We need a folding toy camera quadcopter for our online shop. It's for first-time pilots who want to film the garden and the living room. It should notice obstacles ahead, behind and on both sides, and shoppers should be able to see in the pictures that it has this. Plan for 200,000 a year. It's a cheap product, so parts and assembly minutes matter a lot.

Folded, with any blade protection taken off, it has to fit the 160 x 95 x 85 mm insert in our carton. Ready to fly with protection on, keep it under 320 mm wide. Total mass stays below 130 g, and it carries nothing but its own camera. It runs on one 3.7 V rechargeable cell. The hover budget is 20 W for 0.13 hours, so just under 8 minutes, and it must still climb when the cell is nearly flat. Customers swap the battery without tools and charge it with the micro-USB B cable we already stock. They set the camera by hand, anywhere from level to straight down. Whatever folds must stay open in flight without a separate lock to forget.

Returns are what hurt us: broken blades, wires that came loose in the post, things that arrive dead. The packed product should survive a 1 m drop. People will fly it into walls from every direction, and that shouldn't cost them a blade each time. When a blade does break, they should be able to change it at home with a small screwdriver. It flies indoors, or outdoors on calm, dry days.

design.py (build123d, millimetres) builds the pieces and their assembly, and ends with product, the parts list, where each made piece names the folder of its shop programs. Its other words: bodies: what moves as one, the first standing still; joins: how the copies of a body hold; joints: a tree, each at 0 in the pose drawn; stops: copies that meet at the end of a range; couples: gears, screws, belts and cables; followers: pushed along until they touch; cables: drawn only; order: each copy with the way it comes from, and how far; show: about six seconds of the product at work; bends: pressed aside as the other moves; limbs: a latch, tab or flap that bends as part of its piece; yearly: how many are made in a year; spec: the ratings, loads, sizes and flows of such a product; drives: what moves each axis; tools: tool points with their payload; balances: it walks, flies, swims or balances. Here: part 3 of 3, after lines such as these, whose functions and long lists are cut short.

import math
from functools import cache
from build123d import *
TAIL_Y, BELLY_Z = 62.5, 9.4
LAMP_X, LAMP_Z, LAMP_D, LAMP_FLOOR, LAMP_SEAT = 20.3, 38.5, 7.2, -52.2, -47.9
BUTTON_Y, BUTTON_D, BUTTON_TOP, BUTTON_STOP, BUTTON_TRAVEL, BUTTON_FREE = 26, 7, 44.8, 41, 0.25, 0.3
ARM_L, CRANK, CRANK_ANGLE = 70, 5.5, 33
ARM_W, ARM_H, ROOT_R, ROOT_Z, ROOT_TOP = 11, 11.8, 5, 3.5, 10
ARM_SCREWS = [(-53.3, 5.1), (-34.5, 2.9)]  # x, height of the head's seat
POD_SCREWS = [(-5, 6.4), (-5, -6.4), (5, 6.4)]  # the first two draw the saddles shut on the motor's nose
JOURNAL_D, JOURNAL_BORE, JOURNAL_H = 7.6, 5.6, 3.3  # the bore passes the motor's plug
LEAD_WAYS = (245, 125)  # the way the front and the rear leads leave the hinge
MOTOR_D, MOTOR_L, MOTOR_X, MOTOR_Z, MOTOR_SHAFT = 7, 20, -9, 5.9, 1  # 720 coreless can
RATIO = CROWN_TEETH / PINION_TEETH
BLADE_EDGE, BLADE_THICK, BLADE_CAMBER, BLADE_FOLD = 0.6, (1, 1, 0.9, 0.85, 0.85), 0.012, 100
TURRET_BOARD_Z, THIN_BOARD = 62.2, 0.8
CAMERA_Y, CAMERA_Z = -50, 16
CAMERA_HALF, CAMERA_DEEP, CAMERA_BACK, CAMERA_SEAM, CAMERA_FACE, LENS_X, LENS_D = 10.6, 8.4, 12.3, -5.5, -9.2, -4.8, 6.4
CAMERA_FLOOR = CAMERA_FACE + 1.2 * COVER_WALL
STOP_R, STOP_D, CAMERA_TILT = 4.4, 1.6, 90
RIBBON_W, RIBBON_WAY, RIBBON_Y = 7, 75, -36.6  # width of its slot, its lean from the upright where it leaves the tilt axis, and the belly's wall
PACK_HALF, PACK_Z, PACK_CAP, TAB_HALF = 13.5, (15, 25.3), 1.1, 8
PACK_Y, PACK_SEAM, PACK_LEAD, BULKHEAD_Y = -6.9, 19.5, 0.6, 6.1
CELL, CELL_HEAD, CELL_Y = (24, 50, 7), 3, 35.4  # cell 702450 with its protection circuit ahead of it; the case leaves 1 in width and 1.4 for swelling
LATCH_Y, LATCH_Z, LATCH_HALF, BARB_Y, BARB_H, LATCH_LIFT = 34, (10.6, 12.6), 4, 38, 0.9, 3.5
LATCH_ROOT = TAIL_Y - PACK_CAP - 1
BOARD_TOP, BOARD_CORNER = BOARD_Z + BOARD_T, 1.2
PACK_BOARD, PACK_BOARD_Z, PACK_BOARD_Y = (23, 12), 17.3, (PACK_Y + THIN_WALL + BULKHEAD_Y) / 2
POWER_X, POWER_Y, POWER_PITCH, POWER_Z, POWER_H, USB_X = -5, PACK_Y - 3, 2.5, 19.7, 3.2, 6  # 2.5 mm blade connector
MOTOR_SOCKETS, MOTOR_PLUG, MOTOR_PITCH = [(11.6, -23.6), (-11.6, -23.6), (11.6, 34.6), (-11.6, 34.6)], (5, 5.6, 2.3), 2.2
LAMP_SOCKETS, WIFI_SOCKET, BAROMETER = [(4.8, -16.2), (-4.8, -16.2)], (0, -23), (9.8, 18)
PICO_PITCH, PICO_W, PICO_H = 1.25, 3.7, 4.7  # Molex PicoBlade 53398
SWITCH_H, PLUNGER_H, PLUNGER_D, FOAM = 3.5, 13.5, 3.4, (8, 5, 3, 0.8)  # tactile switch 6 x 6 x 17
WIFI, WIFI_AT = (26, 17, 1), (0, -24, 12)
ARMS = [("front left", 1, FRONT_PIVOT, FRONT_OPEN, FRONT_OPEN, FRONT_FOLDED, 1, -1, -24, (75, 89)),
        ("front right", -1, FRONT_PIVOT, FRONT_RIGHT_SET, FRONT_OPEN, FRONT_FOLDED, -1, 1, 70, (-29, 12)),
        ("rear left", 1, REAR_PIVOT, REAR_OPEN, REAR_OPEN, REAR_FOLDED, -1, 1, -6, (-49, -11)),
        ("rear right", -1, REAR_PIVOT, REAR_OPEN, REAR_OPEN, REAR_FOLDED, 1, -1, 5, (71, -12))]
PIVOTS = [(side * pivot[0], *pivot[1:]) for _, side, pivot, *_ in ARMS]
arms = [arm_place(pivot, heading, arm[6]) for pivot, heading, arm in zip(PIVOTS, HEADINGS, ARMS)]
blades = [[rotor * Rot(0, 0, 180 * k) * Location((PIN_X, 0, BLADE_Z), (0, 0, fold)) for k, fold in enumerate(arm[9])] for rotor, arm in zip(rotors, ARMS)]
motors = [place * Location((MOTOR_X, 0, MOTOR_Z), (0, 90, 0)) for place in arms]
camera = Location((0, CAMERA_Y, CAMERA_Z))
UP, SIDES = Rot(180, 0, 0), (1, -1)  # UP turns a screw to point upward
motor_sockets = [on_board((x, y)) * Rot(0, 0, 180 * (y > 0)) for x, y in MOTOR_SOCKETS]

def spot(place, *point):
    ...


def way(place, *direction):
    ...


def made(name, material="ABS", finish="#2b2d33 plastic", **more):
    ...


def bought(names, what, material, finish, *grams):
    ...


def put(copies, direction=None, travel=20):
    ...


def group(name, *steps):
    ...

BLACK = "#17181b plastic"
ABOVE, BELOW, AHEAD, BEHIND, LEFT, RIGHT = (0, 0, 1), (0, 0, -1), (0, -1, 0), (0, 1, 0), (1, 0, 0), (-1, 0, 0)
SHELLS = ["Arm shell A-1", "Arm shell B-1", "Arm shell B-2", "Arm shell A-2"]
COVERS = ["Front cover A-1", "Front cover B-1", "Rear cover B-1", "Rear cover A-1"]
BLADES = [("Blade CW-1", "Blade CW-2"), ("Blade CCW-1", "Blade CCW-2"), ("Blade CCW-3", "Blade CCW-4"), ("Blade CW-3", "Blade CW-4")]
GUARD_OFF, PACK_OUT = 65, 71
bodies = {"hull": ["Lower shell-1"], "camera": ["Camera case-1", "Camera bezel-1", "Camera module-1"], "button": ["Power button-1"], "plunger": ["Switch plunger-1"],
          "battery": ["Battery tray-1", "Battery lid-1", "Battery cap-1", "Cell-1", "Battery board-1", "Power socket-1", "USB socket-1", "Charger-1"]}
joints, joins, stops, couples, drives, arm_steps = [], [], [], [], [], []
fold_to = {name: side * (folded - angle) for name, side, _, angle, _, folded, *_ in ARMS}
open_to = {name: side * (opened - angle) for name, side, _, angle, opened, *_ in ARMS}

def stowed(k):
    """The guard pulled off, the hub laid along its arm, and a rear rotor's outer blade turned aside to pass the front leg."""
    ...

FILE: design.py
for k, (name, side, _, _, _, _, hand, spin, _, folds) in enumerate(ARMS):
    n, place, outward = k + 1, arms[k], way(arms[k], 1, 0, 0)
    screws = [f"{part}-{len(spots) * k + i + 1}" for part, spots in (("Cover screw", ARM_SCREWS), ("Pod screw", POD_SCREWS)) for i in range(len(spots))]
    bodies |= {f"{name} arm": [SHELLS[k], COVERS[k], f"Motor-{n}", f"Bush-{2 * n - 1}", f"Bush-{2 * n}", *screws],
               f"{name} rotor": [f"{part}-{n}" for part in ("Rotor shaft", "Crown gear", "Hub", "Hub cap", "Hub screw")],
               f"{name} motor": [f"Motor shaft-{n}", f"Pinion-{n}"], f"{name} guard": [f"Guard-{n}"], **{f"{name} blade {i + 1}": [BLADES[k][i]] for i in (0, 1)}}
    first = stowed(k) | (stowed(k + 2) | {f"{ARMS[k + 2][0]} arm": fold_to[ARMS[k + 2][0]]} if k < 2 else stowed(k - 2) | {f"{ARMS[k - 2][0]} arm": open_to[ARMS[k - 2][0]]})  # the rear arms fold first
    joints += [{"name": f"{name} arm", "type": "hinge", "on": "hull", "moves": f"{name} arm", "at": PIVOTS[k], "axis": ABOVE, "range": sorted((open_to[name], fold_to[name])), "after": first, "holds_by": [f"Detent leaf-{n}", SHELLS[k]]},
               {"name": f"{name} rotor", "type": "hinge", "on": f"{name} arm", "moves": f"{name} rotor", "at": spot(place, 0, 0, MOTOR_Z), "axis": ABOVE},
               {"name": f"{name} motor", "type": "hinge", "on": f"{name} arm", "moves": f"{name} motor", "at": spot(motors[k], 0, 0, 0), "axis": outward},
               {"name": f"{name} guard", "type": "slide", "on": f"{name} arm", "moves": f"{name} guard", "at": spot(place, 0, 0, 0), "axis": outward, "range": [0, GUARD_OFF], "comes_out": True, "holds_by": [f"Guard-{n}", SHELLS[k]]},
               *({"name": f"{name} blade {i + 1}", "type": "hinge", "on": f"{name} rotor", "moves": f"{name} blade {i + 1}", "at": spot(blades[k][i], 0, 0, 0), "axis": ABOVE, "range": [-BLADE_FOLD - fold, BLADE_FOLD - fold], "holds_by": "load"} for i, fold in enumerate(folds))]  # blades swing freely, and the spin holds them out
    stops += [{"joint": f"{name} arm", "at": end[name], "between": [SHELLS[k], "Lower shell-1"]} for end in (open_to, fold_to)]
    couples.append({"follows": f"{name} motor", "drive": f"{name} rotor", "ratio": RATIO, "between": [f"Pinion-{n}", f"Crown gear-{n}"]})
    drives.append({"joint": f"{name} rotor", "by": [f"Motor-{n}", f"Motor shaft-{n}"], "rated": 0.003, "peak": 0.01, "speed": 56000})  # at the rotor: 3 mN m of stall torque at the motor, four times, less the gears' loss
    # Gears and hubs sit on knurls, and each bush is shut in between its seat's shoulder and the gear or collar.
    # The motor is shut in between its end stops, and the cover's screws draw its saddles tight on it. Its plug clicks into the socket
    joins += [[f"Pinion-{n}", f"Motor shaft-{n}", "press"], [f"Crown gear-{n}", f"Rotor shaft-{n}", "press"], [f"Hub-{n}", f"Rotor shaft-{n}", "press"], [f"Bush-{2 * n - 1}", SHELLS[k], "press"], [f"Bush-{2 * n}", COVERS[k], "press"],
              [f"Motor socket-{n}", "Main board-1", "solder"], [f"Motor plug-{n}", f"Motor socket-{n}", "press"]]
    arm_steps += [group(f"{name} gear", put(f"Rotor shaft-{n}"), put(f"Crown gear-{n}", ABOVE)),
                  group(f"{name} motor", put(f"Motor-{n}, Motor shaft-{n}"), put(f"Pinion-{n}", outward, 8)),
                  group(f"{name} cover", put(COVERS[k]), put(f"Bush-{2 * n}", ABOVE)),
                  group(f"{name} arm", put(SHELLS[k]), put(f"Bush-{2 * n - 1}", BELOW), put(f"@{name} gear", BELOW), put(f"Hub-{n}", ABOVE),  # the hub is pressed on while the pod is open and the shaft's foot stands on an anvil
                        put(f"@{name} motor", BELOW), put(f"@{name} cover", BELOW), put(", ".join(screws), BELOW, 35), put(", ".join(BLADES[k]), ABOVE), put(f"Hub cap-{n}", ABOVE), put(f"Hub screw-{n}", ABOVE))]

joints += [{"name": "camera tilt", "type": "hinge", "on": "hull", "moves": "camera", "at": (0, CAMERA_Y, CAMERA_Z), "axis": RIGHT, "range": [0, CAMERA_TILT], "holds_by": ["Camera ring-1", "Camera case-1"]},
           {"name": "button", "type": "slide", "on": "hull", "moves": "button", "at": (0, BUTTON_Y, BUTTON_TOP), "axis": BELOW, "range": [-BUTTON_FREE, BUTTON_TRAVEL], "holds_by": "hand"},  # it rests on the plunger, whose dome lifts it back
           {"name": "plunger", "type": "slide", "on": "hull", "moves": "plunger", "at": (0, BUTTON_Y, BOARD_TOP + SWITCH_H), "axis": BELOW, "range": [0, BUTTON_TRAVEL], "holds_by": ["Power switch-1", "Switch plunger-1"]},
           {"name": "battery", "type": "slide", "on": "hull", "moves": "battery", "at": (0, TAIL_Y, sum(PACK_Z) / 2), "axis": BEHIND, "range": [0, PACK_OUT], "comes_out": True, "after": {"latch": LATCH_LIFT}, "holds_by": ["Battery cap-1", "Lower shell-1"]}]
stops += [{"joint": "camera tilt", "at": end, "between": ["Camera case-1", "Camera bracket-1"]} for end in (0, CAMERA_TILT)]
# Lenses, bezel and the battery's case are solvent-cemented, lamps and camera module set in hot melt.
# The Wi-Fi module and the cell lie on double-sided tape, and the plugs have friction locks
# The barometer's foam sticks to the board by a lane of adhesive at each end, and its bare middle is pressed over the sensor; the dent isn't drawn
joins += [*([f"{part}-{n}", host, how] for n in (1, 2) for part, host, how in (("Lamp lens", "Nose-1", "glue"), ("Lamp", "Nose-1", "glue"), ("Lamp socket", "Main board-1", "solder"), ("Lamp plug", f"Lamp socket-{n}", "press"))),
          *([f"Infrared emitter-{n}", "Turret board-1", "solder"] for n in range(1, 5)), ["Infrared receiver-1", "Turret board-1", "solder"], ["Turret plug-1", "Turret board-1", "solder"], ["Turret plug-1", "Turret socket-1", "press"], ["Turret base-1", "Upper shell-1", "snap"],
          *([f"{part}-1", "Main board-1", "solder"] for part in ("Wi-Fi socket", "Turret socket", "Power switch", "Barometer", "Power header")),
          ["Wi-Fi plug-1", "Wi-Fi socket-1", "press"], ["Barometer foam-1", "Main board-1", "glue"], ["Wi-Fi module-1", "Lower shell-1", "glue"],
          ["Camera module-1", "Camera bezel-1", "glue"], ["Camera bezel-1", "Camera case-1", "glue"], ["Power socket-1", "Battery board-1", "solder"], ["USB socket-1", "Battery board-1", "solder"], ["Charger-1", "Battery board-1", "solder"],
          ["Battery lid-1", "Battery tray-1", "glue"], ["Battery cap-1", "Battery tray-1", "glue"], ["Battery cap-1", "Battery lid-1", "glue"], ["Cell-1", "Battery tray-1", "glue"]]

# Supply rails: VBAT, 3.7 V from the protected cell (16 A), 5.4 A in hover and 7.7 A at full throttle, comes through the power socket and header (10 A) to the four motor sockets, the lamps and the converter.
#   +3V3, 0.3 A from a linear regulator behind a 4 V boost converter that runs down to 2 V, feeds the controller, radio, inertial sensor, barometer, turret and Wi-Fi module. The power button only signals: it latches both on and off.
# Each motor: a low-side MOSFET with a flyback diode and a 20 milliohm shunt on the main board, through its socket (5 A) and two leads. It takes 1.8 A at full throttle, and 5 A stalled.
#   The controller reads the four shunts in every pulse: it ramps the throttle so that their sum stays under 9.5 A, and stops the motors when one takes over 3 A for 0.1 s. With the controller off, the gates are pulled low.
#   The motors come with their plugs, which pass up through the hinge journal before the arm's cover goes on. Plus is red on the clockwise pair and white on the anticlockwise pair.
# Lamps: two leads each, the red one from pin 1 to the anode. Wi-Fi module: four cores (supply and serial). Camera: a ribbon to the Wi-Fi module, which feeds it; it bends at the tilt axis, so its length doesn't change. Radio: a wire antenna.
# Turret: no leads; its header (supply, receiver, four emitters) plugs into a socket on the main board as it is pushed home, and its D-shaped skirt is the key.
# Charging: 5 V from the USB socket feeds a linear charger on the battery's board, which gives the cell 0.4 A up to 4.2 V and reads its thermistor.
# Cell: plus, minus and its thermistor's lead. The four cores are drawn as one round lead, and the ribbon by its thickness
SMALL_PLUG_TOP = BOARD_TOP + PICO_H + 1
ANTENNA, CELL_PADS = (-12.5, 11.5), [(POWER_X + k * 3.2, PACK_BOARD_Y + 3.3) for k in (-1, 0, 1)]
cables, ribbon = [], camera * Rot(-RIBBON_WAY, 0, 0)
for k, (name, side, _, _, _, _, hand, spin, *_) in enumerate(ARMS):
    arm, place, (x, y, z), socket = f"{name} arm", arms[k], PIVOTS[k], motor_sockets[k]
    inward, top = way(place, -1, 0, 0), z + ROOT_TOP + JOURNAL_H
    slot = Location((x, y, top), (0, 0, 90 + side * (LEAD_WAYS[k // 2] - 90)))
    for lead, colour in zip((1, -1), ("white", "black") if spin > 0 else ("red", "blue")):
        along = [(MOTOR_X - MOTOR_L, lead, MOTOR_Z), (ARM_SCREWS[1][0], lead * 2.6, MOTOR_Z + 0.2), (-44, lead * 2.6, MOTOR_Z + 0.8), (ARM_SCREWS[0][0], lead * 2.6, 7.4)]
        route = [[arm, spot(place, *point), inward] for point in along]
        route += [[arm, spot(place, -ARM_L + 5 + lead * hand * 0.3, hand * (CRANK - 3.2) + lead * 0.45, 7.2), way(place, -0.84, hand * 0.54, 0)]]
        route += [["hull", spot(slot, out, lead * 0.5, up), way(slot, *heading)] for out, up, heading in ((0, -JOURNAL_H + 0.5, ABOVE), (0, -0.8, ABOVE), (3, 1.8, (1, 0, 0)))]
        if k < 2:
            route += [["hull", [side * 16 + lead * 0.5, -26, top - 1], (-side * 0.6, -0.6, -0.6)], ["hull", spot(socket, lead * MOTOR_PITCH / 2, -7, 5), BELOW]]
        else:
            route += [["hull", spot(slot, 5.6, lead * 0.5, 1.8), way(slot, 1, 0, 0)], ["hull", [side * 15.4, 48 + lead * 0.5, 27.5], ABOVE], ["hull", [side * 12.8 + lead * 0.5, 44.5, 30.6], (-side * 0.4, -1, 0)]]
        cables.append({"d": 0.8, "finish": f"{colour} plastic", "through": [*route, ["hull", spot(socket, lead * MOTOR_PITCH / 2, -MOTOR_PLUG[1] / 2, 1.3), way(socket, 0, 1, 0)]]})
for side, (plug_x, plug_y) in zip(SIDES, LAMP_SOCKETS):
    for lead, colour in ((-1, "red"), (1, "black")):
        cables.append({"d": 0.5, "finish": f"{colour} plastic", "through": [["hull", [side * LAMP_X + lead * 1.25, LAMP_SEAT + 5, LAMP_Z], BEHIND], ["hull", [side * 16.5, -40.6 - side * lead * 0.3, LAMP_Z + side * lead * 0.7], (-side, 0.4, 0)],
                                                                             ["hull", [plug_x + lead * 0.6, -24, 38], BEHIND], ["hull", [plug_x + lead * 0.625, plug_y, SMALL_PLUG_TOP], BELOW]]})
cables += [{"d": 1.2, "finish": "grey plastic", "through": [["hull", [*WIFI_SOCKET, SMALL_PLUG_TOP], ABOVE], ["hull", [0, WIFI_SOCKET[1] - 4, SMALL_PLUG_TOP + 4], AHEAD], ["hull", [0, WIFI_SOCKET[1] - 8, SMALL_PLUG_TOP - 2], BELOW], ["hull", [2, WIFI_AT[1], WIFI_AT[2] + 3], BELOW]]},
           {"d": 0.3, "finish": "#b5762a plastic", "through": [["camera", spot(camera, LENS_X, 0, CAMERA_FLOOR + 4.5), ABOVE], ["camera", spot(camera, LENS_X, 0, -2), ABOVE],
                                                               *(["hull", spot(ribbon, LENS_X, 0, r), way(ribbon, *ABOVE)] for r in (2.5, 14.5)), ["hull", [LENS_X, WIFI_AT[1] - 6.5, WIFI_AT[2] + 2.2], BELOW]]},
           {"d": 0.6, "finish": "white plastic", "through": [["hull", [*ANTENNA, BOARD_TOP], ABOVE], ["hull", [ANTENNA[0], ANTENNA[1] - 5, BOARD_TOP + 7], AHEAD], ["hull", [ANTENNA[0], ANTENNA[1] - 26, BOARD_TOP + 7], AHEAD]]},
           *({"d": d, "finish": f"{colour} silicone", "through": [["battery", [x, CELL_Y - CELL[1] / 2 - CELL_HEAD, PACK_SEAM + 0.9], AHEAD], ["battery", [x, y - 1, PACK_BOARD_Z + THIN_BOARD + d / 2], (0, -1, -0.3)]]} for (x, y), d, colour in zip(CELL_PADS, (1.3, 0.6, 1.3), ("red", "white", "black")))]

straight = {f"{arm[0]} blade {i + 1}": -fold for arm in ARMS for i, fold in enumerate(arm[9])}
product = {
    "name": "Folding camera quadcopter with obstacle turret",
    "yearly": 200000,
    "pieces": {
        **made("Lower shell"), **made("Upper shell"), **made("Nose"), **made("Lamp lens", "PS", "clear"), **made("Power button", finish=BLACK),
        **made("Arm shell A"), **made("Arm shell B"), **made("Front cover A"), **made("Front cover B"), **made("Rear cover A"), **made("Rear cover B"),
        **made("Pinion", "PA6", "white plastic"), **made("Crown gear", "acetal (POM)", "white plastic"), **made("Rotor shaft", "stainless steel 304", "stainless steel"),
        **made("Hub", "PA6", BLACK), **made("Hub cap", "PA6", BLACK), **made("Blade CW", "PP", "#26272b plastic"), **made("Blade CCW", "PP", "#26272b plastic"), **made("Guard", "PP", BLACK, flexible=True),  # its clip springs open over the pod
        **made("Turret base", finish=BLACK), **made("Head bottom", finish=BLACK), **made("Head top", finish=BLACK),
        **made("Camera bracket", finish=BLACK), **made("Cheek cap", finish=BLACK), **made("Camera case", finish=BLACK), **made("Camera bezel", finish=BLACK),
        **made("Battery tray", finish=BLACK), **made("Battery lid", finish=BLACK), **made("Battery cap"), **made("Barometer foam", "foam", "black foam"), **made("Detent leaf", "stainless spring steel 301", "stainless steel", flexible=True),
        **made("Main board", "FR4", "green"), **made("Turret board", "FR4", "green"), **made("Battery board", "FR4", "green"),
        **{name: {"bought": f"TAPPING {size}"} for name, size in (("Hub screw", "1.4x4"), ("Cover screw", "1.4x4"), ("Pod screw", "1.4x4"), ("Neck screw", "1.4x4"), ("Cheek screw", "1.4x4"), ("Head screw", "1.4x5"), ("Board screw", "1.7x5"), ("Bracket screw", "1.7x5"), ("Body screw", "1.7x6"), ("Nose screw", "1.7x6"))},
        "Camera ring": {"bought": "ORING 3x1"}, "Lamp": {"bought": "LED 3", "finish": "clear"},
        **bought("Bush", "oiled sintered bronze bush ISO 2795 1.5 x 4 x 2", "sintered bronze", "bronze", 0.14),
        **bought("Motor, Motor shaft", "coreless brushed DC motor 720, 3.7 V 4.5 W, 58000 rpm, knurled 1 mm shaft", "mild steel S235", "nickel", 3.3, 0.13),  # the knurl is drawn plain
        **bought("Infrared emitter", "LED 3 mm 940 nm, 1.3 V 20 mA 0.03 W", "acrylic", "#23252e plastic", 0.08),
        **bought("Infrared receiver", "infrared receiver 38 kHz 3.3 V, domed", "acrylic", "#101014 plastic", 0.2),
        **bought("Camera module", "CMOS camera module 720p 3.3 V, 110 degree lens, with ribbon", "PC", "#0c0d12 plastic", 0.6),
        **bought("Wi-Fi module", "Wi-Fi video circuit board with ribbon connector, 2.4 GHz 3.3 V 0.7 W", "FR4", "#1d4f8f plastic", 1.8),
        **bought("Cell", "lithium polymer pouch cell 702450, 3.7 V 800 mAh 20C, with protection circuit and thermistor", "aluminium 3003-H14", "aluminium", 17.5),
        **{key: value for part, grams in (("socket", 0.07), ("plug", 0.05)) for key, value in bought(f"Motor {part}", f"low wire-to-board connector {part}, 2 pins 2.2 mm, 5 A", "PA6", "black plastic", grams).items()},
        **bought("Turret plug", "stacking pin header, 2 x 4 pins 2 mm, 1 A", "PA6", "black plastic", 0.55), **bought("Turret socket", "elevated pin socket, 2 x 4 pins 2 mm, 17 high, 1 A", "PA6", "black plastic", 0.6),
        **{key: value for name, pins in (("Lamp", 2), ("Wi-Fi", 4)) for part in ("socket", "plug") for key, value in bought(f"{name} {part}", f"PicoBlade 1.25 mm connector {part}, {pins} pins, 1 A", "PA6", "ivory plastic", 0.02 * pins).items()},
        **bought("Power switch, Switch plunger", "tactile switch 6 x 6 x 17, 1.6 N, 50 mA", "PA6", "black plastic", 0.2, 0.15),
        **bought("Barometer", "pressure sensor BMP280 3.3 V", "stainless steel 304", "steel", 0.02),
        **bought("Power header", "right-angle blade battery connector header, 3 pins 2.5 mm, 10 A", "PA6", "black plastic", 0.4),
        **bought("Power socket", "blade battery connector socket, 3 pins 2.5 mm, 10 A", "PA6", "black plastic", 0.3),
        **bought("USB socket", "micro-USB B socket, surface-mounted, 1.8 A", "stainless steel 304", "steel", 0.25),
        **bought("Charger", "linear charger chip for one lithium cell, 4.2 V 0.4 A, SOP-8, with thermistor input", "PA6", "black plastic", 0.08),
    },
    "bodies": bodies, "joins": joins, "joints": joints, "stops": stops, "couples": couples, "drives": drives, "cables": cables,
    "limbs": [{"name": "latch", "of": "Battery cap-1", "box": [[-LATCH_HALF - 1, LATCH_Y - 1, BELLY_Z - 1], [LATCH_HALF + 1, LATCH_ROOT, LATCH_Z[1] + 1]], "at": [0, LATCH_ROOT, sum(LATCH_Z) / 2], "axis": RIGHT, "range": [0, LATCH_LIFT]}],
    "bends": [[f"Detent leaf-{k + 1}", shell] for k, shell in enumerate(SHELLS)],
    "followers": [{"joint": "plunger", "between": ["Switch plunger-1", "Power button-1"], "toward": -1}],
    "balances": True,
    "tools": [{"on": "Camera module-1", "at": [LENS_X, CAMERA_Y, CAMERA_Z + CAMERA_FACE], "payload_kg": 0}],
    "order": [
        *arm_steps,
        group("nose", put("Nose-1"), put("Lamp lens-1, Lamp lens-2", AHEAD), put("Lamp-1, Lamp-2", BEHIND)),
        group("camera", put("Camera bezel-1"), put("Camera module-1", ABOVE), put("Camera case-1", ABOVE, 25)),
        group("camera pod", put("Camera bracket-1"), put("@camera", BELOW, 30), put("Camera ring-1, Camera ring-2", BELOW), put("Cheek cap-1", LEFT), put("Cheek cap-2", RIGHT), put("Cheek screw-1, Cheek screw-2", AHEAD)),
        group("main board", put("Main board-1"), put("Motor socket-1, Motor socket-2, Motor socket-3, Motor socket-4, Lamp socket-1, Lamp socket-2, Wi-Fi socket-1, Turret socket-1, Barometer-1", ABOVE),
              put("Power switch-1, Switch plunger-1", ABOVE), put("Power header-1", BELOW), put("Barometer foam-1", ABOVE)),
        group("turret board", put("Turret board-1"), put("Infrared emitter-1, Infrared emitter-2, Infrared emitter-3, Infrared emitter-4", ABOVE), put("Infrared receiver-1", ABOVE), put("Turret plug-1", BELOW)),
        group("turret", put("Turret base-1"), put("Head bottom-1", ABOVE), put("Neck screw-1", ABOVE), put("@turret board", ABOVE, 35), put("Head top-1", ABOVE), put("Head screw-1", ABOVE)),
        group("battery board", put("Battery board-1"), put("Power socket-1, USB socket-1, Charger-1", ABOVE)),
        group("battery", put("Battery tray-1"), put("@battery board", ABOVE), put("Cell-1", ABOVE), put("Battery lid-1", ABOVE), put("Battery cap-1", BEHIND, 35)),  # the cell's leads are soldered while the tray lies open
        put("Lower shell-1"), put("Wi-Fi module-1", ABOVE, 35), put("@nose", AHEAD), put("Nose screw-1, Nose screw-2", BEHIND, 10),
        put("@camera pod", BELOW, 30), put("Bracket screw-1, Bracket screw-2", BELOW, 30), put("@main board", ABOVE, 30), put("Board screw-1, Board screw-2", ABOVE),
        put("Detent leaf-1, Detent leaf-2, Detent leaf-3, Detent leaf-4", ABOVE, 30), *(put(f"@{arm[0]} arm", ABOVE, 45) for arm in ARMS[::-1]),  # the arms go on open; the chamfers of post and eye load each leaf
        put("Motor plug-1, Motor plug-2, Motor plug-3, Motor plug-4, Lamp plug-1, Lamp plug-2, Wi-Fi plug-1", ABOVE), put("Power button-1", ABOVE),
        put("Upper shell-1", ABOVE, 35), put("Body screw-1, Body screw-2, Body screw-3, Body screw-4", BELOW), put("@turret", ABOVE), put("@battery", BEHIND, 75),
        *(put(f"Guard-{k + 1}", way(arms[k], 1, 0, 0)) for k in range(4)),
    ],
    "show": [{"move": {"front left arm": 35, "rear left arm": -25, "rear right arm": 25}, "seconds": 0.8}, {"move": {f"{name} arm": angle for name, angle in open_to.items()} | {"camera tilt": CAMERA_TILT}, "seconds": 1},
             {"move": {"button": BUTTON_TRAVEL}, "light": True, "seconds": 0.3}, {"move": {"button": 0, **straight}, "seconds": 0.6},
             {"move": {f"{arm[0]} rotor": arm[7] * 1440 for arm in ARMS} | {"camera tilt": 45}, "seconds": 3.5, "steady": True}],
    "spec": {"grams": 100, "volts": 3.7, "watts": 20, "run_hours": 0.13},
}
